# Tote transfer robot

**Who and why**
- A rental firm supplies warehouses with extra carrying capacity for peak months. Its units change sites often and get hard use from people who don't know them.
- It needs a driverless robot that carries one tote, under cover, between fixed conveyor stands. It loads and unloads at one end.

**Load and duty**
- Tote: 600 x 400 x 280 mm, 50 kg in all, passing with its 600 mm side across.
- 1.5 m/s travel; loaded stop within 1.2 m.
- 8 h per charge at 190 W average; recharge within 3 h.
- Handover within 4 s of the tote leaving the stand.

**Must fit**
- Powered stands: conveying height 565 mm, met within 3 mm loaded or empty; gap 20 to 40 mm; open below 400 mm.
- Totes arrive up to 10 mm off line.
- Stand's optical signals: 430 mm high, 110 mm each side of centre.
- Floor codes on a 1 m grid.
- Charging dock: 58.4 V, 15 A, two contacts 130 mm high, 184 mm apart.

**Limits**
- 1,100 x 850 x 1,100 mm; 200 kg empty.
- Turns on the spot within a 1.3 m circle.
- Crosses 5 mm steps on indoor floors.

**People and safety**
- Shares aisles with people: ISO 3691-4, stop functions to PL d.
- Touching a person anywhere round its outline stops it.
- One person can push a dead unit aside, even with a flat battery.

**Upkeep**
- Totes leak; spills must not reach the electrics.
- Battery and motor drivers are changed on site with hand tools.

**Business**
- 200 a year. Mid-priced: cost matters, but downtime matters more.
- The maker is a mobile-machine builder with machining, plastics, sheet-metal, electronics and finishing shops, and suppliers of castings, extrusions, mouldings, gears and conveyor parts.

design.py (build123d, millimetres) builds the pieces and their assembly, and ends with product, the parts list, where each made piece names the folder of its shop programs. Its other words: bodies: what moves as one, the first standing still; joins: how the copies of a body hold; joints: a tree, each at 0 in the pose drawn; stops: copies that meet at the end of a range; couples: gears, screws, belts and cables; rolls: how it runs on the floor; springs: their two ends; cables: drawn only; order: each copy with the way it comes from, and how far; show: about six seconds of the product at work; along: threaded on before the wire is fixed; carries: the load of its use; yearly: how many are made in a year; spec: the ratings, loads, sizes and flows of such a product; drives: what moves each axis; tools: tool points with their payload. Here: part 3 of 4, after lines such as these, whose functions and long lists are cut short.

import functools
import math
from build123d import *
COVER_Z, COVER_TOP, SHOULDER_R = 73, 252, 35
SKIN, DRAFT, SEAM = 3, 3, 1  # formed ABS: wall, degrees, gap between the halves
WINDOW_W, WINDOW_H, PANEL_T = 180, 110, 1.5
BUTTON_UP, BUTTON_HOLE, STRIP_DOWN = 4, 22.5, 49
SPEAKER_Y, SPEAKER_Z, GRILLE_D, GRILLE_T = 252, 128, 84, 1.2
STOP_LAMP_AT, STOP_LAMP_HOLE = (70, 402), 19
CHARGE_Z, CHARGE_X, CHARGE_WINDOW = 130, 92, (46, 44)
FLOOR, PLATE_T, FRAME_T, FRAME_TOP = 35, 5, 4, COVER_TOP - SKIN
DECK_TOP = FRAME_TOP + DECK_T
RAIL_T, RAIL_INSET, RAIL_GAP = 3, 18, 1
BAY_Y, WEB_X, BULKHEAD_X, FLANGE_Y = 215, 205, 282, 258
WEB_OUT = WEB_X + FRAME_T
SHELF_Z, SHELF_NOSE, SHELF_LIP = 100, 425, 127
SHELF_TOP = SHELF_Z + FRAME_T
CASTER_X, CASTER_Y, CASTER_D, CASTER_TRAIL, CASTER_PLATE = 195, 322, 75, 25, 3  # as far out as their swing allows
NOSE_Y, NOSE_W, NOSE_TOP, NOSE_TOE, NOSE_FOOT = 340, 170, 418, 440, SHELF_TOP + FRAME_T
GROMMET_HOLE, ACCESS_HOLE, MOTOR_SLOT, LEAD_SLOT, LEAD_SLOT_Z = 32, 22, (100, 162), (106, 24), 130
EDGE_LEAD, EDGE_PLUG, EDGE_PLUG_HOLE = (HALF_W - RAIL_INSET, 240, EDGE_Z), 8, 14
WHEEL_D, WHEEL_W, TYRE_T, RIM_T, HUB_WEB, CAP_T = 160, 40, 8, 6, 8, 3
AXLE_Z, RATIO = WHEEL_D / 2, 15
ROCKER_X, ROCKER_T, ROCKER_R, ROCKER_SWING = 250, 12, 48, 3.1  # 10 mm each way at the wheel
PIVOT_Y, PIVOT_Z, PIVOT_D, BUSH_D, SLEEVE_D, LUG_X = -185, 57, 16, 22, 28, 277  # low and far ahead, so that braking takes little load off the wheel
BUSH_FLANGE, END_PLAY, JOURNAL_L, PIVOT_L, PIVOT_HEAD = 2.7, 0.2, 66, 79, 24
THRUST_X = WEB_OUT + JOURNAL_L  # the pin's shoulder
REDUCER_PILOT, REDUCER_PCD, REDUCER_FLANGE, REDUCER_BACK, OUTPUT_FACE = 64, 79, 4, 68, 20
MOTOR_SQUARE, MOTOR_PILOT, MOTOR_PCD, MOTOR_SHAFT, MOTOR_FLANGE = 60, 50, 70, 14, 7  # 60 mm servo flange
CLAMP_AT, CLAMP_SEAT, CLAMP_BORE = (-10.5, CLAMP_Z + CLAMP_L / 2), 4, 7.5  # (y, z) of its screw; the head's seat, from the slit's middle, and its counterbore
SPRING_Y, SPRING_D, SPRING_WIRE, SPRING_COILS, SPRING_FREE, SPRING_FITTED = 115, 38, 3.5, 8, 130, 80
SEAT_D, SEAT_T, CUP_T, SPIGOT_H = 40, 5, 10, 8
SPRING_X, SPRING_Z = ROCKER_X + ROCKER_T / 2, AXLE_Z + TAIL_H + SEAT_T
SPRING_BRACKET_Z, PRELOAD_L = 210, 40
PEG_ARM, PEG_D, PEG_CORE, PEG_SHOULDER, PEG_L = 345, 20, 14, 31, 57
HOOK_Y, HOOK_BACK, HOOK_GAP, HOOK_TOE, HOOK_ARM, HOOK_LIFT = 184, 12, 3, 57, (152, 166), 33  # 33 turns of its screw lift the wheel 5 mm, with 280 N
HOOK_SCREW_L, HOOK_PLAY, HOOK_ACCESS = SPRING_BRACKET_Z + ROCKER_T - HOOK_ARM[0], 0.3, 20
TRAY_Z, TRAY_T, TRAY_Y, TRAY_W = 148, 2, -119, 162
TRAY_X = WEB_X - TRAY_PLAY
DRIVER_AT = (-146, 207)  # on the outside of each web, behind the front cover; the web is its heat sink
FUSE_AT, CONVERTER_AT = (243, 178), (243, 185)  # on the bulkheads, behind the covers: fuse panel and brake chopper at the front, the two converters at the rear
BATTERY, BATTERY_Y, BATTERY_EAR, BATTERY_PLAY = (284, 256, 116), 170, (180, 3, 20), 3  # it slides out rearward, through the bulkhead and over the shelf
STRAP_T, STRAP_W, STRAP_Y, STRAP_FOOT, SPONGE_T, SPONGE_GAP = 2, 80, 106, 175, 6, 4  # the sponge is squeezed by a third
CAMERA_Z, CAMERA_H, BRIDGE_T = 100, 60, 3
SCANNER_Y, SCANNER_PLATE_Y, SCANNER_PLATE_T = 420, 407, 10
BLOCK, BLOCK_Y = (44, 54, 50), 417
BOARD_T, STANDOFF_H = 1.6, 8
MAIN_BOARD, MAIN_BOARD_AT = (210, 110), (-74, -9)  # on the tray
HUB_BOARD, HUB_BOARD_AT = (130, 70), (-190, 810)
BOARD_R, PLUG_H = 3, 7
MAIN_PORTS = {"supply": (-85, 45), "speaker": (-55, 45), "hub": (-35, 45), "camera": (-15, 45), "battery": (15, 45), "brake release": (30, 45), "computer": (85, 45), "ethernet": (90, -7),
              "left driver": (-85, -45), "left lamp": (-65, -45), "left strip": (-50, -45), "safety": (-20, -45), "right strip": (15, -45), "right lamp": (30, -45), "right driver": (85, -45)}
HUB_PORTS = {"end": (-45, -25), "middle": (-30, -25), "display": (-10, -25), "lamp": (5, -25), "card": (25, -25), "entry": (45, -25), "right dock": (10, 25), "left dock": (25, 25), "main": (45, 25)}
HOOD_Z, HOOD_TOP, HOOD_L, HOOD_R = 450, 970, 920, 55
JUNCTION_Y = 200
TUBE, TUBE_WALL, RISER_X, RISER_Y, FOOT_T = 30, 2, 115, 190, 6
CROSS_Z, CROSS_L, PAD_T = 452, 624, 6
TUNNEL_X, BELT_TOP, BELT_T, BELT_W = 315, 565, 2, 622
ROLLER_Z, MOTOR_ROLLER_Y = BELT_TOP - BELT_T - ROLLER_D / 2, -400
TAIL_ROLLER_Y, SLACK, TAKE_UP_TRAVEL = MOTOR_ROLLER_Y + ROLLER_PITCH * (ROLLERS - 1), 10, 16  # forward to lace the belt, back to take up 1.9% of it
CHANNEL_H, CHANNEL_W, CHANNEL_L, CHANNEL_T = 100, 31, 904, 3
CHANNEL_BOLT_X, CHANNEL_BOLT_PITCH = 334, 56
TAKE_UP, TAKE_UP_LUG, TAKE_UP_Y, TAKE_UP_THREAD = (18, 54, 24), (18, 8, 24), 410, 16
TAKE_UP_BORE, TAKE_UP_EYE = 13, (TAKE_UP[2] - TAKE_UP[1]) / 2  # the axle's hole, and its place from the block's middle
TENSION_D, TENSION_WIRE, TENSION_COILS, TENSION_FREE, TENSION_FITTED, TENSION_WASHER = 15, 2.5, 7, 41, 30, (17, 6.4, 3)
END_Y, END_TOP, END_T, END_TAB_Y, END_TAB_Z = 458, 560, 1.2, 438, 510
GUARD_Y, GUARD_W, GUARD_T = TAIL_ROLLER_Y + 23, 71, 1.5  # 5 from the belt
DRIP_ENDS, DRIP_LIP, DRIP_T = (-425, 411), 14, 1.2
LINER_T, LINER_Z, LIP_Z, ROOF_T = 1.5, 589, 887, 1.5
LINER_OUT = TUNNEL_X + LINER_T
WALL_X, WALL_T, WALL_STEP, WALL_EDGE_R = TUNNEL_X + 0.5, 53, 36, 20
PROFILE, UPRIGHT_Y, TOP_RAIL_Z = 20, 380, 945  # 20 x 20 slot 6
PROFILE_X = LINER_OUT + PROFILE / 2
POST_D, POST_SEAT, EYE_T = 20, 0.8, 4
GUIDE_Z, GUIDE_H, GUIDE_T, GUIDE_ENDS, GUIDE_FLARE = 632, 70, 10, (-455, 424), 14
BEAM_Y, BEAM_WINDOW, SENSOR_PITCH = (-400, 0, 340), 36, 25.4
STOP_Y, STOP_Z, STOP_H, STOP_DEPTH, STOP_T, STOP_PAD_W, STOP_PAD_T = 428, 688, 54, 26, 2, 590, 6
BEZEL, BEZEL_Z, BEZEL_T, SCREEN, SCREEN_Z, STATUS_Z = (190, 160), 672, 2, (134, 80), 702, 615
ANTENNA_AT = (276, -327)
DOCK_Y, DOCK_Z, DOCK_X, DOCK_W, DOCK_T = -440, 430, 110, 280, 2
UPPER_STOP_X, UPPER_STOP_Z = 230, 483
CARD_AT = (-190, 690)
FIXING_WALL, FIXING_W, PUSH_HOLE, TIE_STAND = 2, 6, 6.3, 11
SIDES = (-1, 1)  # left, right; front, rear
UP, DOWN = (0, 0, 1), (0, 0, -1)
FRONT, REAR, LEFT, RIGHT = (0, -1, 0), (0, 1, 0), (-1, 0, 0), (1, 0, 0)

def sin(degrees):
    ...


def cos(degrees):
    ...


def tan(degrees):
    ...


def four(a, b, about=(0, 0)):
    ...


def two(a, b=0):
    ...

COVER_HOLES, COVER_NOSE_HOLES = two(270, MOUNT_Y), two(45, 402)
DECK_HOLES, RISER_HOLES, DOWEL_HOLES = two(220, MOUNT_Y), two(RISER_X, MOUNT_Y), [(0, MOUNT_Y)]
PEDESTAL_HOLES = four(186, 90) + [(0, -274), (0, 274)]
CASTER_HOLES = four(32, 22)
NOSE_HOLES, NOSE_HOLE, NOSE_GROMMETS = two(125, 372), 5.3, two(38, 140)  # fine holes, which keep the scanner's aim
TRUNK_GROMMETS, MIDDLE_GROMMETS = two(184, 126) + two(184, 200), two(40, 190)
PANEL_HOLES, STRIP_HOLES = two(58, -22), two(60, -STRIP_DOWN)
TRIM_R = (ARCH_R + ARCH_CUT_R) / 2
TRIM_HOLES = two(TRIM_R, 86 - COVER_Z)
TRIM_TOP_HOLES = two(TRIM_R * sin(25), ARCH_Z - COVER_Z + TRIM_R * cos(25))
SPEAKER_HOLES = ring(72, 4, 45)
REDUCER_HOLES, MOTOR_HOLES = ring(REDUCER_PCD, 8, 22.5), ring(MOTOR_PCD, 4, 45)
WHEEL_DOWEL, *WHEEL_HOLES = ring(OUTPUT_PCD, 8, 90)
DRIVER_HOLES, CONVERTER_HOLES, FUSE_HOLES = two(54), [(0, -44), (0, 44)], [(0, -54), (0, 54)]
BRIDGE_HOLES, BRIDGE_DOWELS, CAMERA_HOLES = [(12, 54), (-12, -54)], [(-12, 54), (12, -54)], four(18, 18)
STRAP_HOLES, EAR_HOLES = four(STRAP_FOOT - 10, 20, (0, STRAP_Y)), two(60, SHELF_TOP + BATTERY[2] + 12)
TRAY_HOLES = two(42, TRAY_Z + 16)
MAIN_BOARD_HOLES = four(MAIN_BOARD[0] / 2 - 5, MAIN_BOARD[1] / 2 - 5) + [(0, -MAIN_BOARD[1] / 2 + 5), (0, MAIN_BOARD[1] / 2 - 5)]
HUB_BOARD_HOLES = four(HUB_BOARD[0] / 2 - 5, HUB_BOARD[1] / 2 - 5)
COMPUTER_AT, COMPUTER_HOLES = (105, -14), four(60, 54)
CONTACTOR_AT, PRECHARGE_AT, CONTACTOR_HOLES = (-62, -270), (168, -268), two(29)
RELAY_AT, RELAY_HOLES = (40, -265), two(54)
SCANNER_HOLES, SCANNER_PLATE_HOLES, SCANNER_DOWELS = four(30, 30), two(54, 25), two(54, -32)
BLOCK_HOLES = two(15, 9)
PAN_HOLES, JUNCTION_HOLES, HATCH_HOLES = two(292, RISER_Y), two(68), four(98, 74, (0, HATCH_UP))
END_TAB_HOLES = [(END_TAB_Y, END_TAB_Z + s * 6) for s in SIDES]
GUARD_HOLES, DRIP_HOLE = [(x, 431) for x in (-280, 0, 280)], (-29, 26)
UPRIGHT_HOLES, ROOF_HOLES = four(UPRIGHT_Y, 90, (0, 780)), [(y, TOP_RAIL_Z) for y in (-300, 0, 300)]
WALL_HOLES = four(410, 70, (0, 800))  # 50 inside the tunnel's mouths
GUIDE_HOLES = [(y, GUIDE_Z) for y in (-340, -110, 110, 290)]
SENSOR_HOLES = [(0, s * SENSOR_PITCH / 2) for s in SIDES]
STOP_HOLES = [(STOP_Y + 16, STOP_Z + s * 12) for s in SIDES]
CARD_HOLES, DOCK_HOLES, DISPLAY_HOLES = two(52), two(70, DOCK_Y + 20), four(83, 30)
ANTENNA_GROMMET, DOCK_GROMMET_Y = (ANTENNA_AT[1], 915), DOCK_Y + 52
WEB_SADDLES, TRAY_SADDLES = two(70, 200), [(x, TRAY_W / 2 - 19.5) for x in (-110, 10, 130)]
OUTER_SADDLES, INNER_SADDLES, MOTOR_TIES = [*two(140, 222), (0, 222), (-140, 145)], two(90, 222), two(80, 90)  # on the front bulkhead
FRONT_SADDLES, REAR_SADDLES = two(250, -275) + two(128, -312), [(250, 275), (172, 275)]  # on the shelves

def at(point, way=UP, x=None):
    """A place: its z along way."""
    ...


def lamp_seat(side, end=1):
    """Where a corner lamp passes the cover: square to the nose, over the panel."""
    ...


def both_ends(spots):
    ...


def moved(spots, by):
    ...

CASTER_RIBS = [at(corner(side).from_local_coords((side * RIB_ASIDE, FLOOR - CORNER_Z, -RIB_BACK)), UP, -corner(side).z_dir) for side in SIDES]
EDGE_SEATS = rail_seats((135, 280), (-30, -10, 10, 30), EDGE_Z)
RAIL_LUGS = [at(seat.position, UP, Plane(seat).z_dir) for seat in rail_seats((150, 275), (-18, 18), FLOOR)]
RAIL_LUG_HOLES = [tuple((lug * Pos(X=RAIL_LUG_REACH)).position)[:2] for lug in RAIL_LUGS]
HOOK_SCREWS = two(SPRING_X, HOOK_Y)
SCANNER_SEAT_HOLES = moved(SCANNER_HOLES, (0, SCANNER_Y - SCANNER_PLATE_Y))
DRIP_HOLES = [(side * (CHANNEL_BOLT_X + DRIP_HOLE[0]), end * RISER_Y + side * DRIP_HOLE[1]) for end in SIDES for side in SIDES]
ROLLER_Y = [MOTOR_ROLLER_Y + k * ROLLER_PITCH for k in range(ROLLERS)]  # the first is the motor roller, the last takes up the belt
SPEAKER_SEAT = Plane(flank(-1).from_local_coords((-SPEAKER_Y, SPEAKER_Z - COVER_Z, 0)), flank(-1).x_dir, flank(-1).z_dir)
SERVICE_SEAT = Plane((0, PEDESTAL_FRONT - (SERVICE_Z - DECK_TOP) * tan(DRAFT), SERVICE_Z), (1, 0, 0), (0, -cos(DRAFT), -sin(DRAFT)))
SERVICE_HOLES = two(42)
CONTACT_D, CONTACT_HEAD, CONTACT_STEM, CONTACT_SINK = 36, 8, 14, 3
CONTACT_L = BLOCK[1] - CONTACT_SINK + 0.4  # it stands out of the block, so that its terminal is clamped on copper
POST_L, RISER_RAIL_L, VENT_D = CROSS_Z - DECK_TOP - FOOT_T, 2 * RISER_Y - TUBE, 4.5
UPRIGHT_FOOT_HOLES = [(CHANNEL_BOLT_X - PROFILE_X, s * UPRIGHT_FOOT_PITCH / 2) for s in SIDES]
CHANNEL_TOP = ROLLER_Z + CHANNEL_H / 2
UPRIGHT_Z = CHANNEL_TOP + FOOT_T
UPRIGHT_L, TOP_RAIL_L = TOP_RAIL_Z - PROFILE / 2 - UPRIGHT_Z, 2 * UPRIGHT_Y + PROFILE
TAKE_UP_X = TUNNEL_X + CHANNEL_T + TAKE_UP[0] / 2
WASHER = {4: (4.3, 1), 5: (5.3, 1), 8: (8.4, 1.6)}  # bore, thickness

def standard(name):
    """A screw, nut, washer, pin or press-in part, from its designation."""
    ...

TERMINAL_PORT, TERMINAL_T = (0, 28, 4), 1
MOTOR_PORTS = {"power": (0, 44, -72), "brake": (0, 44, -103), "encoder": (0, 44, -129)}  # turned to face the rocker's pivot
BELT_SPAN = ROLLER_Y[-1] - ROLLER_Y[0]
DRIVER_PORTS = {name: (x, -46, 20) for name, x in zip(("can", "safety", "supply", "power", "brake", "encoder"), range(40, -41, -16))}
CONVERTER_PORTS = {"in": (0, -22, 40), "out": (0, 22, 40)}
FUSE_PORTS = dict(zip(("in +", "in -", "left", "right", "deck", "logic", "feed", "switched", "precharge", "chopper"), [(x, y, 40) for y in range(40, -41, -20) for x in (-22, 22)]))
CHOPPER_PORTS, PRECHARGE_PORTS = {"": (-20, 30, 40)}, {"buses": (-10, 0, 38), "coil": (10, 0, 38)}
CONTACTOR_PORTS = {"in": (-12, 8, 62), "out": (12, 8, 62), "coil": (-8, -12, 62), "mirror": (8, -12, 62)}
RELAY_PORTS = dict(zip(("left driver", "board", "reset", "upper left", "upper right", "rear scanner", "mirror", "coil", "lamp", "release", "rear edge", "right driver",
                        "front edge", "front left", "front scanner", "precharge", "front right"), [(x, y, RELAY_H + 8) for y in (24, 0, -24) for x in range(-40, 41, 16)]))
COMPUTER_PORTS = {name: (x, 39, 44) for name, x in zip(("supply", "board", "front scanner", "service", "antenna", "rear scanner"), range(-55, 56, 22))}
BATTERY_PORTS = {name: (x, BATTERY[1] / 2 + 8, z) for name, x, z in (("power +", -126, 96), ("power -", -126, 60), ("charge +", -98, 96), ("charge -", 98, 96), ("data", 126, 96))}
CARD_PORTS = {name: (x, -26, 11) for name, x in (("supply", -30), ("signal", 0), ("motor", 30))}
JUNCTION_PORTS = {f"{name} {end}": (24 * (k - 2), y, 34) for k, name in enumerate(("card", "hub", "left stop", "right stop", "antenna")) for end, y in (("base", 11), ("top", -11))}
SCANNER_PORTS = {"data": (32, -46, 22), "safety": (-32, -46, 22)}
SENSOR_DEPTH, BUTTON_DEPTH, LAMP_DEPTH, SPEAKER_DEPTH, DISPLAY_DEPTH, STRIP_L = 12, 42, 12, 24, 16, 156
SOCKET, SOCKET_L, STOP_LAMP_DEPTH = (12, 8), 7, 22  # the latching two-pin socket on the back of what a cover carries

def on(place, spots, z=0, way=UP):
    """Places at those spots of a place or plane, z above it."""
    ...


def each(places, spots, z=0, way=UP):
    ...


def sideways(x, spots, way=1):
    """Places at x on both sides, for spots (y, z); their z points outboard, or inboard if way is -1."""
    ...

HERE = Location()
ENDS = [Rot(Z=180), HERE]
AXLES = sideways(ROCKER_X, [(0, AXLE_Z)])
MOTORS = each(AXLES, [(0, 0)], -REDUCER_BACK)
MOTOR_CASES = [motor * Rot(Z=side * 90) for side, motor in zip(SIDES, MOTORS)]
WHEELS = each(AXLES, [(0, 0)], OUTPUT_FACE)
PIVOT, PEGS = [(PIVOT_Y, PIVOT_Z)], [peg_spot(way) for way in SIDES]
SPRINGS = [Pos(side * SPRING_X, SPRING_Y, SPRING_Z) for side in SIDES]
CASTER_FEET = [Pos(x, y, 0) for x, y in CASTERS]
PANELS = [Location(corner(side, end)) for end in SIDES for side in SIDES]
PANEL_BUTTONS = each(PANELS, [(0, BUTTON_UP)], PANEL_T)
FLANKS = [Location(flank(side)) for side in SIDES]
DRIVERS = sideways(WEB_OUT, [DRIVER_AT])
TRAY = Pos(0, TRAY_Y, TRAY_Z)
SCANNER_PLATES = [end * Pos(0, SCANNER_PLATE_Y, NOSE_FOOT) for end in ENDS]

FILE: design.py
BULKHEAD_UNITS = [at((x, -BAY_Y - FRAME_T, z), (0, -1, 0), (1, 0, 0)) for x, z in two(*FUSE_AT)]
CONVERTERS = [at((x, BAY_Y + FRAME_T, z), REAR, LEFT) for x, z in two(*CONVERTER_AT)]
CONTACTS = [at((x, BLOCK_Y + BLOCK[1] / 2 - CONTACT_SINK, CHARGE_Z), (0, 1, 0)) for x, _ in two(CHARGE_X)]
SERVICE = on(SERVICE_SEAT, SERVICE_HOLES, SKIN + PANEL_T)
ROLLER_AXES = [at((0, y, ROLLER_Z), (1, 0, 0), (0, 1, 0)) for y in ROLLER_Y]
CHANNEL_OUT = TUNNEL_X + CHANNEL_T
TENSIONERS = [at((side * TAKE_UP_X, TAKE_UP_Y + TAKE_UP_LUG[1] / 2, ROLLER_Z), REAR) for side in SIDES]
CHANNEL_BOLTS = [(side * CHANNEL_BOLT_X, end * RISER_Y + s * CHANNEL_BOLT_PITCH / 2) for side in SIDES for end in SIDES for s in SIDES]
UPRIGHTS = [(side * PROFILE_X, end * UPRIGHT_Y) for side in SIDES for end in SIDES]
END_TABS = [(end * y, z) for end in SIDES for y, z in END_TAB_HOLES]
UPPER_STOPS = [at((x, END_Y, z), (0, 1, 0)) for x, z in two(UPPER_STOP_X, UPPER_STOP_Z)]
STOPS = PANEL_BUTTONS[:2] + UPPER_STOPS
LEFT_LINER = at((-LINER_OUT, 0, 0), (-1, 0, 0), (0, -1, 0))  # its outside; x points forward
HUB_BOARD_SEAT = LEFT_LINER * Pos(-HUB_BOARD_AT[0], HUB_BOARD_AT[1], -LINER_T)
WALLS = sideways(WALL_X, [(0, HOOD_Z)])
BEZEL_SEAT = WALLS[0] * Pos(0, BEZEL_Z - HOOD_Z, WALL_T)
BEAMS = [(y, GUIDE_Z) for y in BEAM_Y]
SENSORS = sideways(LINER_OUT, BEAMS, -1)[:3] + [at((x, DOCK_Y + DOCK_T, z), (0, -1, 0), UP) for x, z in two(DOCK_X, DOCK_Z)]

PLACES = {
    "Base plate": [Pos(Z=FLOOR - PLATE_T)],
    "Bulkhead": ENDS[:1],
    "Rear bulkhead": [HERE],
    "Web": [Pos(X=-WEB_OUT), Pos(X=WEB_X)],
    "Front shelf": ENDS[:1],
    "Rear shelf": [HERE],
    "Caster rib": [end * rib for end in ENDS for rib in CASTER_RIBS],
    "Bumper rail": ENDS,
    "Rail lug": [end * lug for end in ENDS for lug in RAIL_LUGS],
    "Pivot lug": [Pos(X=-LUG_X - PLATE_T), Pos(X=LUG_X)],
    "Spring bracket": [Pos(Z=SPRING_BRACKET_Z + ROCKER_T) * Rot(Y=180), Pos(Z=SPRING_BRACKET_Z)],
    "Trim bracket": [end * Pos(Y=s * TRIM_R) for end in ENDS for s in SIDES],
    "Weld nut": sideways(WEB_X, PIVOT + PEGS, -1) + on(HERE, both_ends(RISER_HOLES), DECK_TOP + FOOT_T),
    "Frame grommet": [end * at((x, BAY_Y, z), (0, 1, 0)) for end, used in zip(ENDS, (TRUNK_GROMMETS + MIDDLE_GROMMETS, TRUNK_GROMMETS)) for x, z in used]
    + [end * at((x, NOSE_Y - FRAME_T, z), (0, 1, 0)) for end in ENDS for x, z in NOSE_GROMMETS],
    "Slot grommet": sideways(WEB_X, [(DRIVER_AT[0], LEAD_SLOT_Z)]),
    "Caster plate": CASTER_FEET,
    "Caster fork": CASTER_FEET,
    "Caster wheel": [foot * at((0, CASTER_TRAIL, CASTER_D / 2), (1, 0, 0)) for foot in CASTER_FEET],
    "Rocker": [Pos(-ROCKER_X - ROCKER_T, 0, AXLE_Z), Pos(ROCKER_X, 0, AXLE_Z)],
    "Pivot sleeve": sideways(ROCKER_X, PIVOT),
    "Pivot bush": [bush for pair in zip(sideways(WEB_OUT + BUSH_FLANGE + END_PLAY, PIVOT, -1), sideways(THRUST_X - BUSH_FLANGE - END_PLAY, PIVOT)) for bush in pair],
    "Pivot pin": sideways(WEB_OUT, PIVOT),
    "Reducer case": AXLES,
    "Reducer output": AXLES,
    "Reducer sun": AXLES,
    "Reducer plug": [axle * at((MOTOR_SQUARE / 2, *CLAMP_AT), RIGHT) for axle in AXLES],
    "Motor stator": MOTOR_CASES,
    "Motor rotor": MOTORS,
    "Motor brake": MOTOR_CASES,
    "Motor encoder": MOTOR_CASES,
    "Wheel hub": WHEELS,
    "Tyre": WHEELS,
    "Cap post": each(WHEELS, [(0, 0)], HUB_WEB),
    "Hub cap": each(WHEELS, [(0, 0)], WHEEL_W - CAP_T),
    "Spring seat": each(SPRINGS, [(0, 0)], -SEAT_T),
    "Spring": SPRINGS,
    "Spring cup": each(SPRINGS, [(0, 0)], SPRING_FITTED),
    "Limit peg": sideways(WEB_OUT, PEGS),
    "Peg buffer": sideways(WEB_OUT + PEG_SHOULDER, PEGS),
    "Lift hook": [Pos(Y=HOOK_Y) * end for end in ENDS],
    "Servo driver": DRIVERS,
    "Converter": CONVERTERS,
    "Fuse panel": BULKHEAD_UNITS[:1],
    "Brake chopper": BULKHEAD_UNITS[1:],
    "Camera bridge": [Pos(Z=FLOOR)],
    "Floor camera": [Pos(Z=CAMERA_Z)],
    "Battery tray": [HERE],
    "Battery": [Pos(0, BATTERY_Y, SHELF_TOP)],
    "Battery strap": [HERE],
    "Battery sponge": on(HERE, two(BATTERY[0] / 2 - 20, STRAP_Y), SHELF_TOP + BATTERY[2] + SPONGE_GAP),
    "Controller tray": [TRAY],
    "Main board": [TRAY * Pos(*MAIN_BOARD_AT, STANDOFF_H)],
    "Computer": [TRAY * Pos(*COMPUTER_AT, TRAY_T)],
    "Contactor": [Pos(*CONTACTOR_AT, SHELF_TOP)],
    "Safety relay": [Pos(*RELAY_AT, SHELF_TOP)],
    "Precharge unit": [Pos(*PRECHARGE_AT, SHELF_TOP)],
    "Scanner plate": SCANNER_PLATES,
    "Scanner": each(SCANNER_PLATES, [(0, SCANNER_Y - SCANNER_PLATE_Y)], SCANNER_PLATE_T),
    "Contact block": on(HERE, two(CHARGE_X, BLOCK_Y), NOSE_FOOT),
    "Charge contact": CONTACTS,
    "Ring terminal": [at(contact.position - (0, CONTACT_L, 0), (0, -1, 0), (1, 0, 0)) for contact in CONTACTS],

    "Nose bracket": ENDS,
    "Stop lamp": on(ENDS[0], [STOP_LAMP_AT], FRAME_TOP),
    "Corner panel": PANELS,
    "Light strip": each(PANELS[:2], [(0, -STRIP_DOWN)], PANEL_T),
    "Stop ring": STOPS,
    "Stop button": each(STOPS, [(0, 0)], 1),
    "Main switch": PANEL_BUTTONS[2:3],
    "Main switch knob": PANEL_BUTTONS[2:3],
    "Release switch": PANEL_BUTTONS[3:],
    "Push button": SERVICE[:1],  # reset
    "Service socket": SERVICE[1:],
    "Panel nut": each(PANEL_BUTTONS[:2] + PANEL_BUTTONS[3:], [(0, 0)], -PANEL_T, DOWN) + each(SERVICE, [(0, 0)], -PANEL_T - SKIN, DOWN) + each(UPPER_STOPS, [(0, 0)], -END_T, DOWN),
    "Bumper": ENDS,
    "Edge carrier": ENDS,
    "Deck plate": [Pos(Z=FRAME_TOP)],
    "Deck plug": on(HERE, HOOK_SCREWS, FRAME_TOP),
    "Front cover": ENDS[:1],
    "Rear cover": [HERE],
    "Lamp": [Location(lamp_seat(side, -1)) for side in SIDES] + [BEZEL_SEAT * Pos(0, STATUS_Z - BEZEL_Z, BEZEL_T)],
    "Speaker": on(SPEAKER_SEAT, [(0, 0)], -SKIN),
    "Speaker grille": on(SPEAKER_SEAT, [(0, 0)]),
    "Trim insert": [place * Pos(x, y, -SKIN) for end in SIDES for side, place in zip(SIDES, FLANKS) for x, y in TRIM_TOP_HOLES if x * side * end > 0] + on(SERVICE_SEAT, HATCH_HOLES, -SKIN),
    "Arch trim": FLANKS,
    "Pedestal": [HERE],
    "Hatch": on(SERVICE_SEAT, [(0, 0)]),
    "Service plate": on(SERVICE_SEAT, [(0, 0)], SKIN),
    "Riser dowel": on(HERE, both_ends(DOWEL_HOLES), FRAME_TOP - FRAME_T),
    "Riser foot": [Pos(Z=DECK_TOP) * end for end in ENDS],
    "Riser post": [at((x, y, CROSS_Z - POST_L / 2), (0, math.copysign(1, y), 0), UP) for x, y in four(RISER_X, RISER_Y)],
    "Riser cross": [Pos(0, end * RISER_Y, CROSS_Z + TUBE / 2) for end in SIDES],
    "Riser rail": [Pos(side * RISER_X, 0, CROSS_Z + TUBE / 2) * Rot(Z=90) for side in SIDES],
    "Riser pad": [at((x, y, CROSS_Z + TUBE), UP, (x, 0, 0)) for x, y in four(CHANNEL_BOLT_X, RISER_Y)],
    "Rivet nut": on(HERE, both_ends(PAN_HOLES), CROSS_Z),
    "Junction": [Pos(0, -JUNCTION_Y, DECK_TOP + FOOT_T)],
    "Drip pan": [Pos(Z=CROSS_Z + TUBE + PAD_T)],
    "Side channel": [Pos(-TUNNEL_X, 0, ROLLER_Z) * Rot(Y=180), Pos(TUNNEL_X, 0, ROLLER_Z)],
    "Take-up lug": [Pos(side * TAKE_UP_X, TAKE_UP_Y, ROLLER_Z) for side in SIDES],
    "Take-up block": [Pos(side * TAKE_UP_X, TAIL_ROLLER_Y - TAKE_UP_EYE, ROLLER_Z) for side in SIDES],
    "Take-up spring": TENSIONERS,
    "Take-up washer": each(TENSIONERS, [(0, 0)], TENSION_FITTED),
    "Motor roller core": ROLLER_AXES[:1],
    "Motor roller shell": ROLLER_AXES[:1],
    "Roller tube": ROLLER_AXES[1:],
    "Roller axle": ROLLER_AXES[1:],
    "Belt": [Pos(0, ROLLER_Y[0] + BELT_SPAN / 2, ROLLER_Z)],
    "Front panel": ENDS[:1],
    "Rear panel": [HERE],
    "Nip guard": [Pos(Z=END_TOP)],
    "Dock bracket": [HERE],
    "Beam sensor": SENSORS[:3] + SENSORS[4:],
    "Beam emitter": SENSORS[3:4],
    "Upright foot": [at((x, y, CHANNEL_TOP), UP, (x, 0, 0)) for x, y in UPRIGHTS],
    "Upright": on(HERE, UPRIGHTS, UPRIGHT_Z),
    "Top rail": [at((side * PROFILE_X, -TOP_RAIL_L / 2, TOP_RAIL_Z), (0, 1, 0), (1, 0, 0)) for side in SIDES],
    "Slot nut": [nut * Rot(Z=90) for nut in sideways(LINER_OUT, UPRIGHT_HOLES, -1)],
    "Lifting eye": [at((x, y, TOP_RAIL_Z + PROFILE / 2), UP, (x, 0, 0)) for x, y in UPRIGHTS],
    "Left liner": [Pos(X=-LINER_OUT)],
    "Right liner": [Pos(X=TUNNEL_X)],
    "Tote guide": [at((side * TUNNEL_X, 0, GUIDE_Z), (-side, 0, 0), (0, 1, 0)) for side in SIDES],
    "Reflector": sideways(TUNNEL_X, BEAMS, -1)[3:],
    "Hub board": [HUB_BOARD_SEAT * Pos(Z=STANDOFF_H)],
    "Drive card": [LEFT_LINER * Pos(-CARD_AT[0], CARD_AT[1])],
    "Sheet grommet": sideways(TUNNEL_X, [ANTENNA_GROMMET])[1:] + on(HERE, two(DOCK_X, DOCK_GROMMET_Y), CROSS_Z - (END_T + LINER_T) / 2),
    "Stop bar": [Pos(0, STOP_Y, STOP_Z)],
    "Stop pad": [at((0, STOP_Y, STOP_Z), (0, -1, 0), (1, 0, 0))],
    "Roof": [HERE],
    "Antenna": [Pos(*ANTENNA_AT, HOOD_TOP - 1)],
    "Left wall": WALLS[:1],
    "Right wall": WALLS[1:],
    "Wall post": sideways(LINER_OUT, WALL_HOLES),
    "Display bezel": [BEZEL_SEAT],
    "Display": [WALLS[0] * Pos(0, SCREEN_Z - HOOD_Z, WALL_T - SKIN)],
}
CROSS_MIDDLE, CROSS_BACK = CROSS_Z + TUBE / 2, TUBE / 2 - RISER_Y
HARNESS_FIXINGS = {  # kind: {the piece that carries them: places}; each stands along its z, and its leads run along its x
    "Cable saddle": {
        **{f"Web-{k + 1}": [at((side * WEB_X, y, z), (-side, 0, 0), REAR) for y, z in WEB_SADDLES] for k, side in enumerate(SIDES)},
        "Bulkhead-1": [at((x, -BAY_Y - FRAME_T, z), FRONT, RIGHT) for x, z in OUTER_SADDLES] + [at((x, -BAY_Y, z), REAR, RIGHT) for x, z in INNER_SADDLES],
        "Front shelf-1": on(HERE, FRONT_SADDLES, SHELF_TOP),
        "Rear shelf-1": [at((*spot, SHELF_TOP), UP, run) for spot, run in zip(REAR_SADDLES, (RIGHT, REAR))],
    },
    "Tray saddle": {"Controller tray-1": on(TRAY, TRAY_SADDLES, TRAY_T)},
    "Cable tie": {"Bulkhead-1": [at((x, -BAY_Y, z), REAR, UP) for x, z in MOTOR_TIES]},
    "Wire clip": {
        "Bulkhead-1": [at((x, -BAY_Y, z), REAR, UP) for x, z in two(145, 162)],
        "Controller tray-1": [at((x, y, TRAY_Z), DOWN, RIGHT) for x, y in two(50, -160)],
        "Nose bracket-2": [at((72, NOSE_Y - FRAME_T, 172), FRONT, RIGHT)],
        **{f"Riser post-{k + 1}": [at((side * RISER_X, CROSS_BACK, 380), REAR, UP)] for k, side in enumerate(SIDES)},
        "Riser cross-1": [at((x, CROSS_BACK, CROSS_MIDDLE), REAR, RIGHT) for x in (-290, -190, 190, 290)],
        **{f"Riser rail-{k + 1}": [at((side * (RISER_X - TUBE / 2), y, CROSS_MIDDLE), (-side, 0, 0), REAR) for y in (-85, 110)] for k, side in enumerate(SIDES)},
        "Front panel-1": [at((x, -340, CROSS_Z), UP, RIGHT) for x in (-280, -150, 30)],
        "Rear panel-1": [at((x, y, CROSS_Z), UP, REAR) for x, y in two(130, 280)],
        "Left liner-1": [at((-LINER_OUT, y, z), LEFT, UP) for y, z in ((-290, 770), (-290, 660), (-112, 730), (-70, 660), (300, 720))] + [at((-LINER_OUT, y, 785), LEFT, REAR) for y in (0, 180)],
        "Right liner-1": [at((LINER_OUT, y, z), RIGHT, UP) for y, z in ((-200, 700), (-270, 850))],
    },
    "Edge clip": {f"Side channel-{k + 1}": [at((side * (TUNNEL_X + CHANNEL_W), y, CHANNEL_TOP - CHANNEL_T / 2), (side, 0, 0), UP) for y in ys] for k, (side, ys) in enumerate(zip(SIDES, ((-290, -135), (-135,))))},
}
PLACES |= {kind: sum(hosts.values(), []) for kind, hosts in HARNESS_FIXINGS.items()}


def fixing(name, spots, z=0, way=UP):
    return each(PLACES[name], spots, z, way)


# Screws in tapped metal have a locking patch (DIN 267-28); nuts have a nylon ring, are jam nuts, or take threadlocker. Dowels go in with retaining compound.
FASTENERS = {
    "Caster screw": ("ISO4762 M8x20", each(CASTER_FEET, CASTER_HOLES, SHELF_Z - CASTER_PLATE, DOWN)),
    "Caster nut": ("ISO10511 M8", each(CASTER_FEET, CASTER_HOLES, SHELF_TOP)),
    "Reducer screw": ("ISO4762 M4x12", each(AXLES, REDUCER_HOLES, -REDUCER_FLANGE, DOWN)),
    "Motor screw": ("ISO4762 M5x16", each(MOTORS, MOTOR_HOLES, -MOTOR_FLANGE, DOWN)),
    "Clamp screw": ("ISO4762 M4x12", [axle * at((CLAMP_SEAT, *CLAMP_AT), RIGHT) for axle in AXLES]),
    "Wheel dowel": ("ISO2338 5x12", each(WHEELS, [WHEEL_DOWEL], -6)),
    "Wheel screw": ("ISO4762 M5x16", each(WHEELS, WHEEL_HOLES, HUB_WEB)),
    "Hub cap screw": ("ISO7380 M5x10", each(WHEELS, [(0, 0)], WHEEL_W)),
    "Pivot screw": ("ISO4762 M8x90", sideways(WEB_OUT + PIVOT_L, PIVOT)),
    "Peg screw": ("ISO4017 M8x70", sideways(WEB_OUT + PEG_L, PEGS)),
    "Preload bolt": (f"ISO4017 M10x{PRELOAD_L}", each(SPRINGS, [(0, 0)], SPRING_FITTED + CUP_T - 4 + PRELOAD_L)),
    "Preload nut": ("ISO4035 M10", each(SPRINGS, [(0, 0)], SPRING_BRACKET_Z + ROCKER_T - SPRING_Z)),
    "Lift screw": (f"ISO4017 M6x{HOOK_SCREW_L}", on(HERE, HOOK_SCREWS, SPRING_BRACKET_Z + ROCKER_T + HOOK_PLAY)),
    "Lift nut": ("ISO10511 M6", on(HERE, HOOK_SCREWS, SPRING_BRACKET_Z, DOWN)),  # a collar that turns with its screw, and presses the stowed hook onto the base plate
    "Edge screw": ("ISO7380 M4x10", [end * seat for end in ENDS for seat in EDGE_SEATS]),
    "Lug screw": ("ISO4762 M5x8", on(HERE, both_ends(RAIL_LUG_HOLES), FLOOR + RAIL_T)),
    "Fuse screw": ("ISO7380 M4x8", each(BULKHEAD_UNITS, FUSE_HOLES, 3)),
    "Unit screw": ("ISO7380 M4x8", each(DRIVERS, DRIVER_HOLES, 3) + each(CONVERTERS, CONVERTER_HOLES, 3)),
    "Bridge dowel": ("ISO2338 4x8", on(HERE, BRIDGE_DOWELS, FLOOR - PLATE_T)),
    "Bridge screw": ("ISO7380 M5x8", fixing("Camera bridge", BRIDGE_HOLES, BRIDGE_T)),
    "Camera screw": ("ISO4762 M3x8", fixing("Floor camera", CAMERA_HOLES, -BRIDGE_T, DOWN)),
    "Strap washer": ("ISO7089 M5", on(HERE, STRAP_HOLES, FLOOR + 2 * STRAP_T)),
    "Strap screw": ("ISO4762 M5x10", on(HERE, STRAP_HOLES, FLOOR + 2 * STRAP_T + WASHER[5][1])),  # from above, with a 250 mm driver
    "Battery screw": ("ISO4762 M5x8", [at((x, BAY_Y + FRAME_T + BATTERY_EAR[1], z), REAR) for x, z in EAR_HOLES]),
    "Tray nut": ("CLINCH M4", sideways(TRAY_X - TRAY_T, moved(TRAY_HOLES, (TRAY_Y, 0)), -1)),
    "Tray screw": ("ISO7380 M4x10", sideways(WEB_OUT, moved(TRAY_HOLES, (TRAY_Y, 0)))),
    "Standoff": ("STANDOFF M3x8", fixing("Main board", MAIN_BOARD_HOLES, -STANDOFF_H) + on(HUB_BOARD_SEAT, HUB_BOARD_HOLES)),
    "Board screw": ("ISO7380 M3x6", fixing("Main board", MAIN_BOARD_HOLES, BOARD_T) + fixing("Hub board", HUB_BOARD_HOLES, BOARD_T)),
    "Computer nut": ("CLINCH M4", fixing("Computer", COMPUTER_HOLES, -TRAY_T, DOWN)),
    "Computer screw": ("ISO7380 M4x8", fixing("Computer", COMPUTER_HOLES, 3)),
    "Shelf screw": ("ISO7380 M4x8", fixing("Contactor", CONTACTOR_HOLES, 3) + fixing("Safety relay", RELAY_HOLES, 3) + fixing("Precharge unit", CONTACTOR_HOLES, 3)),
    "Scanner dowel": ("ISO2338 5x10", each(SCANNER_PLATES, SCANNER_DOWELS, -FRAME_T)),
    "Scanner screw": ("ISO4762 M4x12", each(SCANNER_PLATES, SCANNER_SEAT_HOLES, 5, DOWN)),
    "Scanner plate screw": ("ISO4762 M4x16", each(SCANNER_PLATES, SCANNER_PLATE_HOLES, SCANNER_PLATE_T)),
    "Contact washer": ("ISO7089 M8", fixing("Ring terminal", [(0, 0)], TERMINAL_T)),
    "Contact screw": ("ISO4762 M8x16", fixing("Ring terminal", [(0, 0)], TERMINAL_T + WASHER[8][1])),
    "Block washer": ("ISO7093 M4", fixing("Contact block", BLOCK_HOLES, BLOCK[2])),
    "Block screw": ("ISO4762 M4x55", fixing("Contact block", BLOCK_HOLES, BLOCK[2] + WASHER[4][1])),
    "Nose screw": ("ISO4762 M5x8", on(HERE, both_ends(NOSE_HOLES), NOSE_FOOT)),
    "Lamp nut": ("ISO4035 M12", fixing("Stop lamp", [(0, 0)], -FRAME_T, DOWN)),
    "Strip screw": ("ISO7380 M3x6", each(PANELS[:2], STRIP_HOLES, 0, DOWN)),
    "Panel screw": ("ISO7380 M4x6", each(PANELS, PANEL_HOLES, PANEL_T)),
    "Deck screw": ("ISO7380 M4x8", on(HERE, both_ends(DECK_HOLES), DECK_TOP)),
    "Cover screw": ("ISO7380 M4x8", on(HERE, both_ends(COVER_HOLES + COVER_NOSE_HOLES), COVER_TOP)),
    "Speaker screw": ("ISO7380 M3x8", on(SPEAKER_SEAT, SPEAKER_HOLES, GRILLE_T)),
    "Trim screw": ("ISO7380 M4x10", each(FLANKS, TRIM_HOLES + TRIM_TOP_HOLES, SKIN)),
    "Pedestal screw": ("ISO7380 M4x8", on(HERE, PEDESTAL_HOLES, DECK_TOP + SKIN)),
    "Hatch screw": ("ISO7380 M4x8", fixing("Hatch", HATCH_HOLES, SKIN)),
    "Junction screw": ("ISO7380 M4x8", fixing("Junction", JUNCTION_HOLES, 3)),
    "Riser screw": ("ISO4762 M8x25", on(HERE, both_ends(RISER_HOLES), FRAME_TOP - FRAME_T, DOWN)),
    "Pan screw": ("ISO7380 M4x6", fixing("Drip pan", DRIP_HOLES, DRIP_T)),
    "Foot screw": ("ISO7380 M5x8", fixing("Upright foot", UPRIGHT_FOOT_HOLES, -CHANNEL_T, DOWN)),
    "Upright screw": ("ISO4762 M5x20", on(HERE, UPRIGHTS, CHANNEL_TOP - CHANNEL_T, DOWN)),
    "Roller nut": ("ISO4035 M12", sideways(CHANNEL_OUT, [(ROLLER_Y[0], ROLLER_Z)])),
    "Take-up bolt": ("ISO4762 M6x75", each(TENSIONERS, [(0, 0)], TENSION_FITTED + TENSION_WASHER[2])),  # fully threaded
    "Channel bolt": ("ISO4762 M8x20", on(HERE, CHANNEL_BOLTS, CROSS_Z + TUBE, DOWN)),
    "Channel nut": ("ISO10511 M8", on(HERE, CHANNEL_BOLTS, CROSS_Z + TUBE + PAD_T + CHANNEL_T)),
    "Tab nut": ("CLINCH M4", sideways(TUNNEL_X - END_T, END_TABS, -1)),
    "Tab screw": ("ISO7380 M4x8", sideways(CHANNEL_OUT, END_TABS)),
    "Guard nut": ("CLINCH M4", on(HERE, GUARD_HOLES, END_TOP - END_T, DOWN)),
    "Guard screw": ("ISO7380 M4x6", fixing("Nip guard", GUARD_HOLES, GUARD_T)),
    "Belly screw": ("ISO7380 M4x8", on(HERE, both_ends(PAN_HOLES), CROSS_Z - END_T, DOWN)),
    "Dock nut": ("CLINCH M4", on(HERE, DOCK_HOLES, CROSS_Z)),
    "Dock screw": ("ISO7380 M4x8", on(HERE, DOCK_HOLES, CROSS_Z - END_T - DOCK_T, DOWN)),
    "Sensor stud": ("STUD M3x18", each(SENSORS[:3], SENSOR_HOLES, LINER_T, DOWN) + each(SENSORS[3:], SENSOR_HOLES, DOCK_T, DOWN)),
    "Sensor nut": ("ISO10511 M3", each(SENSORS, SENSOR_HOLES, -SENSOR_DEPTH, DOWN)),
    "Rail screw": ("ISO7380 M5x35", fixing("Lifting eye", [(0, 0)], EYE_T)),
    "Liner screw": ("ISO7380 M5x6", sideways(TUNNEL_X, UPRIGHT_HOLES, -1)),
    "Guide nut": ("CLINCH M4", sideways(LINER_OUT, GUIDE_HOLES)),
    "Guide screw": ("ISO7380 M4x10", sideways(TUNNEL_X - GUIDE_T + 4, GUIDE_HOLES, -1)),
    "Card stud": ("STUD M3x10", fixing("Drive card", CARD_HOLES, -LINER_T)),
    "Card nut": ("ISO10511 M3", fixing("Drive card", CARD_HOLES, 3)),
    "Stop nut": ("CLINCH M5", sideways(TUNNEL_X - STOP_T, STOP_HOLES, -1)),
    "Stop screw": ("ISO7380 M5x8", sideways(LINER_OUT, STOP_HOLES)),
    "Roof nut": ("CLINCH M5", sideways(TUNNEL_X - ROOF_T, ROOF_HOLES, -1)),
    "Roof washer": ("ISO7093 M5", sideways(LINER_OUT + PROFILE, ROOF_HOLES)),
    "Roof screw": ("ISO7380 M5x30", sideways(LINER_OUT + PROFILE + WASHER[5][1], ROOF_HOLES)),
    "Antenna nut": ("ISO4035 M12", fixing("Antenna", [(0, 0)], -ROOF_T, DOWN)),
    "Wall insert": ("INSERT M5x10", sideways(LINER_OUT, WALL_HOLES, -1)),
    "Wall screw": ("ISO7380 M5x10", sideways(TUNNEL_X, WALL_HOLES, -1)),
    "Bezel stud": ("STUD M3x12", on(BEZEL_SEAT, moved(DISPLAY_HOLES, (0, SCREEN_Z - BEZEL_Z)), BEZEL_T, DOWN)),
    "Display nut": ("ISO10511 M3", fixing("Display", DISPLAY_HOLES, -2, DOWN)),
}
PLACES |= {name: places for name, (_, places) in FASTENERS.items()}


def copies(name, piece=None):
    return [place * (standard(FASTENERS[name][0]) if piece is None else piece) for place in PLACES[name]]


# ================================================================ the product
def named(*names):
    return [f"{name}-{k + 1}" for name in names for k in range(len(PLACES[name]))]


def share(k, parts, *names):
    """The kth of so many equal shares of each piece's copies: one side's, one caster's, one roller's."""
    return [copy for name in names for size in [len(PLACES[name]) // parts] for copy in named(name)[k * size:(k + 1) * size]]


def place_of(copy):
    name, _, number = copy.rpartition("-")
    return PLACES[name][int(number) - 1]


def carried(*kinds):
    """(copy, the piece that carries it) for the harness's fixings of those kinds."""
    return [pair for kind in kinds for pair in zip(named(kind), [host for host, places in HARNESS_FIXINGS[kind].items() for _ in places])]


def point(place, spot=(0, 0, 0)):
    return [round(v, 3) for v in (place * Pos(*spot)).position]


def way_of(place, way=UP):
    return [round(v, 5) for v in (place * Pos(*way)).position - place.position]


# ================================================================ harness
BEND = 3.5  # bend radius in diameters
TIED = {"power": (2.6, 0), "brake": (-2.1, 4.15), "encoder": (-4.1, 0)}  # where a motor's leads lie in their tie: outboard, rearward
LOOP_R = 33  # from the tie they curl round the rocker's axis, so that its swing only bends them by its own 3 degrees, and run on into their plugs
SOCKETS = {  # piece: its sockets in its own coordinates, and the way that their leads leave
    "Battery": (BATTERY_PORTS, REAR),
    "Main switch": ({name: (x, 0, -BUTTON_DEPTH - 10) for name, x in zip(("in +", "in -", "out +", "out -"), range(-21, 22, 14))}, DOWN),
    "Ring terminal": ({"": TERMINAL_PORT}, (0, 1, 0)),
    "Fuse panel": (FUSE_PORTS, UP),
    "Brake chopper": (CHOPPER_PORTS, UP),
    "Precharge unit": (PRECHARGE_PORTS, UP),
    "Contactor": (CONTACTOR_PORTS, UP),
    "Converter": (CONVERTER_PORTS, UP),
    "Servo driver": (DRIVER_PORTS, FRONT),
    "Safety relay": (RELAY_PORTS, UP),
    "Computer": (COMPUTER_PORTS, UP),
    "Junction": (JUNCTION_PORTS, UP),
    "Main board": ({name: (*spot, BOARD_T) for name, spot in MAIN_PORTS.items()}, UP),
    "Hub board": ({name: (*spot, BOARD_T) for name, spot in HUB_PORTS.items()}, UP),
    "Drive card": (CARD_PORTS, (0, -1, 0)),
    "Scanner": (SCANNER_PORTS, (0, -1, 0)),
    "Floor camera": ({"": (0, 0, CAMERA_H)}, UP),
    "Motor roller core": ({"": (0, 0, -TUNNEL_X - 13)}, DOWN),
    "Edge carrier": ({"": EDGE_LEAD}, LEFT),
    "Light strip": ({"": (0, 0, 0)}, DOWN),
    "Release switch": ({"first": (0, 5, -BUTTON_DEPTH), "second": (0, -5, -BUTTON_DEPTH)}, DOWN),
    **{name: ({"": (0, 0, -depth)}, DOWN) for name, depth in (("Stop button", BUTTON_DEPTH), ("Push button", BUTTON_DEPTH), ("Stop lamp", STOP_LAMP_DEPTH), ("Service socket", BUTTON_DEPTH),
                                                              ("Lamp", LAMP_DEPTH + SOCKET_L), ("Speaker", SPEAKER_DEPTH + SOCKET_L), ("Display", DISPLAY_DEPTH), ("Beam sensor", SENSOR_DEPTH), ("Beam emitter", SENSOR_DEPTH), ("Antenna", 12))},
}


def socket(end, d):
    """For "copy: socket": where the lead starts, and its first corner; a motor's leads start at their tie."""
    copy, _, name = end.partition(": ")
    if copy.startswith("Motor stator"):
        k, (outboard, rearward) = int(copy[-1]) - 1, TIED[name]
        start = Vector(point(PLACES["Cable tie"][k], (0, 0, TIE_STAND))) + (SIDES[k] * outboard, rearward, 0)
        return start, start + (0, 0, BEND * d + FIXING_W / 2)
    spots, way = SOCKETS[copy.rpartition("-")[0]]
    start = Vector(point(place_of(copy), spots[name]))
    return start, start + Vector(way_of(place_of(copy), way)) * (BEND * d + 1 + PLUG_H * ("board" in copy))


def corners_of(d, source, sink, run):
    """run: straight moves such as "z200 x-40,y60 y"; a letter alone goes as far as the last corner."""
    corners, (end, last) = list(socket(source, d)), socket(sink, d)
    for move in run.split():
        to = {word[0]: word[1:] for word in move.split(",")}
        corners.append(Vector([float(to[axis] or there) if axis in to else here for axis, here, there in zip("xyz", corners[-1], last)]))
    return corners + [end]


def lead(d, finish, source, sink, run):
    """A cable through its grommets, saddles and clips, its corners rounded; to a motor it goes on from its tie in a free loop."""
    corners = corners_of(d, source, sink, run)
    ways = [(b - a).normalized() for a, b in zip(corners, corners[1:])]
    through = [(corners[0], ways[0])]
    for spot, a, b in zip(corners[1:], ways, ways[1:]):
        if (half := a.get_angle(b) / 2) > 0.1:
            reach, sag = BEND * d * tan(half), BEND * d * (1 / cos(half) - 1)
            through += [(spot - a * reach, a)] * ((spot - a * reach - through[-1][0]).length > 1.5)
            through += [(spot + (b - a).normalized() * sag, (a + b).normalized()), (spot + b * reach, b)]
    through = through[:-1] if (through[-1][0] - corners[-1]).length < 1.5 else through
    through = [["frame", [round(v, 2) for v in spot], [round(v, 4) for v in way]] for spot, way in through + [(corners[-1], ways[-1])]]
    copy, _, name = sink.partition(": ")
    if copy.startswith("Motor stator"):
        rocker, (x, y, z), r = ("left rocker", "right rocker")[int(copy[-1]) - 1], through[-1][1], LOOP_R - TIED[name][1]
        through += [[part, [x, round(y + r * (1 - cos(turn)), 2), round(z - r * sin(turn), 2)], [0, round(sin(turn), 4), round(-cos(turn), 4)]] for part, turn in (("frame", 45), (rocker, 90))]
        through += [[rocker, point(place_of(copy), MOTOR_PORTS[name]), list(REAR)]]
    return {"d": d, "finish": finish, "through": through}


POWER, PLUS, MINUS, SAFETY, SIGNAL, NETWORK = "#d9661a rubber", "#b0251c rubber", "black rubber", "#d8b800 rubber", "#55585c rubber", "#2c7a3c rubber"

# Rails
#   48 V, 40 A: battery with its 50 A fuse, two-pole main switch, fuse panel with the main fuse (single cores of 10 mm2). The dock charges it with 58.4 V, 15 A through the two contacts (4 mm2 each).
#   48 V switched, 40 A: fuse panel, contactor, fuse panel's second bus (10 mm2); from there both servo drivers (20 A fuses, 2 x 2.5 mm2), converter 1 (7.5 A fuse) and the brake chopper,
#     which takes the motors' braking above 62 V (2 x 1.5 mm2). The drivers together draw 40 A at most: the tyres slip before that. The precharge unit fills this bus through 33 ohm, 1.7 A, for 0.5 s before the contactor closes.
#   24 V deck, 6 A: converter 1, to the motor roller's card. It falls with the contactor, and the roller's brake then holds belt and tote.
#   24 V logic, 6 A: converter 2 on the unswitched bus (7.5 A fuse), to the main board. There one 3 A fuse feeds the safety relay with its scanners, and another the board, the drivers' logic, camera, lamps and hub board.
#   24 V brakes, 0.6 A: safety relay, through two force-guided contacts in series, to each driver's brake input. The wheel brakes have no other supply.
#   12 V, 3 A: main board, to the computer. 5 V, 1 A and 3.3 V, 0.5 A stay on each board.
# Wheel motors (11 A, 33 A peak, 4 x 1.5 mm2), their brakes and their encoders: each on its servo driver, by three leads; the drivers hang on the main board's CAN.
# Each driver's safety lead: two channels of safe torque off, the brake's supply, and the encoder's signals looped through to the safety relay.
# Each scanner's safety lead has twelve cores: supply, two switching outputs, and two pairs of field-select inputs, which give four field sets.
# The safety relay's inputs, 12 of 16: four stop buttons, two contact edges, two scanners, reset button, release switch, the contactor's mirror contact, and the main board's enable, a high-side 24 V output.
# Its output channels, 16 of 20: safe torque off 2 + 2, field select 4 + 4, contactor, precharge unit, red stop lamp, and its state to the main board.
# A stop: the drivers brake at 1.5 m/s2; at standstill, or at once if the encoders show no such braking, the safety relay cuts torque, brakes and contactor. A welded contactor bars the reset.
# The safety relay picks each scanner's field from both encoders: fast, slow, turning or docking. The short docking field holds only under 0.1 m/s, at which the contact edge stops the robot in 10 mm.
# Turning: no scanner sees the flanks, and the hood's corners swing on R578. So the safety relay limits the wheels' difference to 30 degrees a second, 0.3 m/s at those corners, and stops the robot above it.
#   In a turn on the spot the drivers give 10 N m a wheel at most, 125 N at a corner; lamps and voice warn 2 s before it, and it waits 10 s after the touchscreen was last touched. Routes keep 0.5 m free round a turning place.
# The release switch has two contacts and stays where its key turns it: the safety relay then feeds the brakes with torque off, the main board has the drivers open them, and both hands are free to push.
# With no power at all, a 10 mm socket through the deck's two plugs winds up the lift hooks; the robot then rolls on its casters with about 60 N.
# Motor roller, its brake and its Hall sensors: drive card, one lead; the card takes run, reverse and slow from the hub board. The tote travels centred on the middle beam.
# Floor camera and battery: main board, RS-485. Speaker, blue lamps and light strips: main board. Scanner data, service socket and antenna: computer.
# The leads to the covers' lamps and speaker plug in at their backs; each has a loop that lets its cover come 150 mm off, for a hand to pull the plug.
# All five leads to the top module pass the junction behind the hatch; with their plugs out, its side walls off and four bolts undone, it lifts off whole. No battery or driver needs that:
#   the battery slides out behind the rear cover, after its five plugs, the scanner's two, and four screws; each servo driver and converter lies behind a cover, on two screws.
# Leads run in saddles and clips on the frame, and through a grommet in each plate that they pass. Only the motors' six loops come near a moving piece.
# Four beam sensors, the beam emitter, display and status lamp: hub board. There is no fan.
# Handover: the hub board switches the emitter on the left of the dock bracket to tell the stand that the deck is ready; the sensor on the right sees the stand's emitter.
CABLES = [
    lead(6.5, PLUS, "Battery-1: power +", "Main switch-1: in +", "x-153,z167 x,y,z"),
    lead(6.5, MINUS, "Battery-1: power -", "Main switch-1: in -", "x-148,y341,z190 x,y z"),
    lead(6.5, PLUS, "Main switch-1: out +", "Fuse panel-1: in +", "y211,z131 y79,z194 y x,z"),
    lead(6.5, MINUS, "Main switch-1: out -", "Fuse panel-1: in -", "x-190,y211,z123 x-197,y48,z206 x-174,y x,z"),
    lead(9, POWER, "Fuse panel-1: left", "Servo driver-1: supply", "x-211,z143 x-175,y-194,z x,y"),
    lead(9, POWER, "Fuse panel-1: right", "Servo driver-2: supply", "x-203,z150 x-179,y-244,z111 y-205,z126 x-68,y-163,z141 x60 x182,y,z x"),
    lead(8, POWER, "Servo driver-1: power", "Motor stator-1: power", "x,y,z"),
    lead(4, MINUS, "Servo driver-1: brake", "Motor stator-1: brake", "x-166,z x,y"),
    lead(5, NETWORK, "Servo driver-1: encoder", "Motor stator-1: encoder", "x-192,z123 x,y-185 y,z"),
    lead(8, POWER, "Servo driver-2: power", "Motor stator-2: power", "x113,y-195,z x,y"),
    lead(4, MINUS, "Servo driver-2: brake", "Motor stator-2: brake", "x173,z x107 x,y"),
    lead(5, NETWORK, "Servo driver-2: encoder", "Motor stator-2: encoder", "x201,z128 x,y z"),
    lead(5, PLUS, "Ring terminal-1", "Battery-1: charge +", "x,y,z"),
    lead(5, MINUS, "Ring terminal-2", "Battery-1: charge -", "x,y,z"),
    lead(6.5, PLUS, "Fuse panel-1: feed", "Contactor-1: in", "x-149,z x,y"),
    lead(6.5, PLUS, "Contactor-1: out", "Fuse panel-1: switched", "x-121,y-285 x,y,z"),
    lead(5, POWER, "Fuse panel-1: precharge", "Precharge unit-1: buses", "x-231 x-149,y-226,z216 x y,z"),
    lead(7, POWER, "Fuse panel-1: chopper", "Brake chopper-1", "x-188,y-306 x-147,y-229,z222 x144 x188,y x,z"),
    lead(5, POWER, "Fuse panel-1: deck", "Converter-1: in", "x-240 x-190,y-255,z200 y x,z"),
    lead(5, POWER, "Fuse panel-1: logic", "Converter-2: in", "x-194 x-144,y-228,z229 x146 x182,z197 x198,y90 x178,y x,z"),
    lead(5, MINUS, "Converter-1: out", "Junction-1: card base", "x-182,z199 y83,z210 x-202,y47 x-195,y-123 x-83,y-208,z233 x,y-154 z y"),
    lead(5, MINUS, "Junction-1: card top", "Drive card-1: supply", "x-107,y-163,z356 x-136,y-171,z421 y-168,z468 x-354 y-136,z593 x,y,z"),
    lead(5, MINUS, "Converter-2: out", "Main board-1: supply", "x188 y40,z209 x148,y-60,z162 x-108 x-131,z173 x,y,z"),
    lead(5, MINUS, "Drive card-1: motor", "Motor roller core-1", "x-353,y-257 y-296,z576 x,y,z"),
    lead(7, SAFETY, "Safety relay-1: left driver", "Servo driver-1: safety", "x-35,z205 x-118,y-226,z160 x-188,y-242,z123 y-192 x,y,z"),
    lead(7, SAFETY, "Safety relay-1: right driver", "Servo driver-2: safety", "x118 x180,y-225,z119 y x,z"),
    lead(6, SAFETY, "Safety relay-1: front scanner", "Scanner-1: safety", "x46,y-336 y-319,z x,y"),
    lead(6, SAFETY, "Safety relay-1: rear scanner", "Scanner-2: safety", "x32,y-231 x57,y-176 x97,y-212,z228 x194,y-81,z203 x196,y91 x178,y105,z186 y251,z111 x142,y329,z133 x70,z174 x,y317,z y"),
    lead(4, SAFETY, "Safety relay-1: coil", "Contactor-1: coil", "x-19,y x,z"),
    lead(4, SAFETY, "Safety relay-1: mirror", "Contactor-1: mirror", "x-18 x,y,z"),
    lead(4, SAFETY, "Safety relay-1: precharge", "Precharge unit-1: coil", "x120,y x,z"),
    lead(4, SAFETY, "Safety relay-1: board", "Main board-1: safety", "x-5,y-250,z195 x,y,z"),
    lead(4, SAFETY, "Safety relay-1: reset", "Push button-1", "x-35,y-225,z196 x-50,y-206 x-118,z231 y-145 z x,y"),
    lead(4, SAFETY, "Safety relay-1: release", "Release switch-1: first", "x105,y-231,z215 x178,y-234 y-203,z192 x199,y35 x186,y226 x,y,z"),
    lead(3, SIGNAL, "Safety relay-1: lamp", "Stop lamp-1", "x3,y-284 x-123,y-313,z120 x-141,y-322 x,y,z"),
    lead(4, SAFETY, "Safety relay-1: front left", "Stop button-1", "x-9 x-142,y,z108 x,z"),
    lead(4, SAFETY, "Safety relay-1: front right", "Stop button-2", "x83,y-304 x122,z115 x,y,z"),
    lead(4, SAFETY, "Safety relay-1: upper left", "Junction-1: left stop base", "x,y-161 z y"),
    lead(4, SAFETY, "Safety relay-1: upper right", "Junction-1: right stop base", "x38,y-211 y-161,z238 x,z y"),
    lead(4, SAFETY, "Safety relay-1: front edge", "Edge carrier-1", "x-25,y-306 x-125,z120 x,y-256 y,z"),
    lead(4, SAFETY, "Safety relay-1: rear edge", "Edge carrier-2", "x106,z213 x135,y-236 x186,z209 x200,y111 x192,y219,z125 y268 x,z107 y,z"),
    lead(5, SIGNAL, "Main board-1: left driver", "Servo driver-1: can", "x-148,y-208 z147 x-209,y,z132 x,z"),
    lead(5, SIGNAL, "Main board-1: right driver", "Servo driver-2: can", "x66,y-207,z218 x102 x158,z142 y,z110 x,z"),
    lead(5, SIGNAL, "Main board-1: hub", "Junction-1: hub base", "y-201,z212 x-75,z229 y-162 x-42,z x,y"),
    lead(4, SIGNAL, "Main board-1: battery", "Battery-1: data", "x-16,y-55,z165 x145 x190,y65,z202 x166,y x,z"),
    lead(4, SIGNAL, "Main board-1: camera", "Floor camera-1", "x,y,z"),
    lead(4, MINUS, "Main board-1: computer", "Computer-1: supply", "x30,z x,y"),
    lead(5, NETWORK, "Main board-1: ethernet", "Computer-1: board", "z x,y"),
    lead(3, SIGNAL, "Main board-1: left strip", "Light strip-1", "x-142,y-207 z137 x-192 y-234,z113 x-285,y-303 y-314,z x,y"),
    lead(3, SIGNAL, "Main board-1: right strip", "Light strip-2", "x97,y-209,z233 x172,z129 x285,y-298,z108 y-314,z x,y"),
    lead(3, SIGNAL, "Main board-1: brake release", "Release switch-1: second", "x-23,y-64 x3,z166 x139 x193,y58,z207 y205 x,y,z"),
    lead(4, SIGNAL, "Main board-1: speaker", "Speaker-1", "x-189,y63,z205 y296 x y,z"),
    lead(3, SIGNAL, "Main board-1: left lamp", "Lamp-1", "x-49,y-206,z192 y-230 x-151,z217 z156 y x,z"),
    lead(3, SIGNAL, "Main board-1: right lamp", "Lamp-2", "x-12,z186 x52,y-227 x149,z215 y-334,z123 y x,z"),
    lead(5, NETWORK, "Computer-1: front scanner", "Scanner-1: data", "x102,y-205,z216 x-36,z190 x,y,z"),
    lead(5, NETWORK, "Computer-1: rear scanner", "Scanner-2: data", "x188,y-82,z211 y83,z190 y220,z119 x170,y316 x55,z x,y"),
    lead(5, NETWORK, "Computer-1: service", "Service socket-1", "x99,y-209,z230 x-15,y-162 z x,y"),
    lead(3, MINUS, "Computer-1: antenna", "Junction-1: antenna base", "x92,y-205,z224 x,y-163,z249 z y"),
    lead(5, SIGNAL, "Junction-1: hub top", "Hub board-1: main", "x-111,y-166,z373 y-165,z393 x-171,y-166,z463 x-358 y-135,z564 x-323,y-115,z734 x,z757 y,z"),
    lead(4, SAFETY, "Junction-1: left stop top", "Stop button-3", "x-80,y-170,z352 x-117,z367 x-93,z464 y118 y197,z441 y229,z459 x-217,y x,z"),
    lead(4, SAFETY, "Junction-1: right stop top", "Stop button-4", "x100,y-169,z362 x116,z384 x93,y-93,z464 y130 y192,z439 y223,z459 x209,y x,z"),
    lead(3, MINUS, "Junction-1: antenna top", "Antenna-1", "x94,y-168,z347 x182,z469 x353 y-134,z592 x324,y-193,z687 y-303,z915 x329,y x309 x,z"),
    lead(4, SIGNAL, "Hub board-1: card", "Drive card-1: signal", "z x,y"),
    lead(4, SIGNAL, "Hub board-1: display", "Display-1", "x-323,y-110,z739 x-337,z662 y x,z"),
    lead(3, SIGNAL, "Hub board-1: lamp", "Lamp-3", "x-321,y-115,z734 x-327,y-36,z596 y25 x,z y"),
    lead(3, SIGNAL, "Hub board-1: entry", "Beam sensor-1", "y-258 x-324,y-292 z649 x-348,y x,z"),
    lead(3, SIGNAL, "Hub board-1: middle", "Beam sensor-2", "x-324,y-106,z739 z725 y-62,z648 x,y-27 y,z"),
    lead(3, SIGNAL, "Hub board-1: end", "Beam sensor-3", "x-324,y-14 y178 y304,z722 x,z674 y,z"),
    lead(3, SIGNAL, "Hub board-1: left dock", "Beam emitter-1", "y-284,z786 x-326,z779 z655 x-351,z588 y-318,z462 x,y-388 z y"),
    lead(3, SIGNAL, "Hub board-1: right dock", "Beam sensor-4", "y-267,z791 x-323,y-287 z658 x-359,y-296,z577 x-348,y-341,z458 x34,z461 x,y-388 z y"),
]


def put(names, way=UP, travel=300):
    return [{"put": [names] if isinstance(names, str) else names, "from": list(way), "travel": travel}]


def fit(names, travel=40, way=UP):
    """Each copy comes along its own axis, from the side of its head."""
    ways = {}
    for copy in named(names) if isinstance(names, str) else names:
        ways.setdefault(tuple(way_of(place_of(copy), way)), []).append(copy)
    return [step for along, some in ways.items() for step in put(some, along, travel)]


def lead_in(names, *moves):
    return [{"put": [names] if isinstance(names, str) else names, "path": [list(move) for move in moves]}]


def group(name, first, *steps):
    return [{"group": name, "steps": [{"put": [first] if isinstance(first, str) else first}] + sum(steps, [])}]


def joined(how, these, those):
    """Pairs off two lists of copies; each of the shorter list takes an equal share of the longer."""
    count = max(len(these), len(those))
    return [[these[k * len(these) // count], those[k * len(those) // count], how] for k in range(count)]
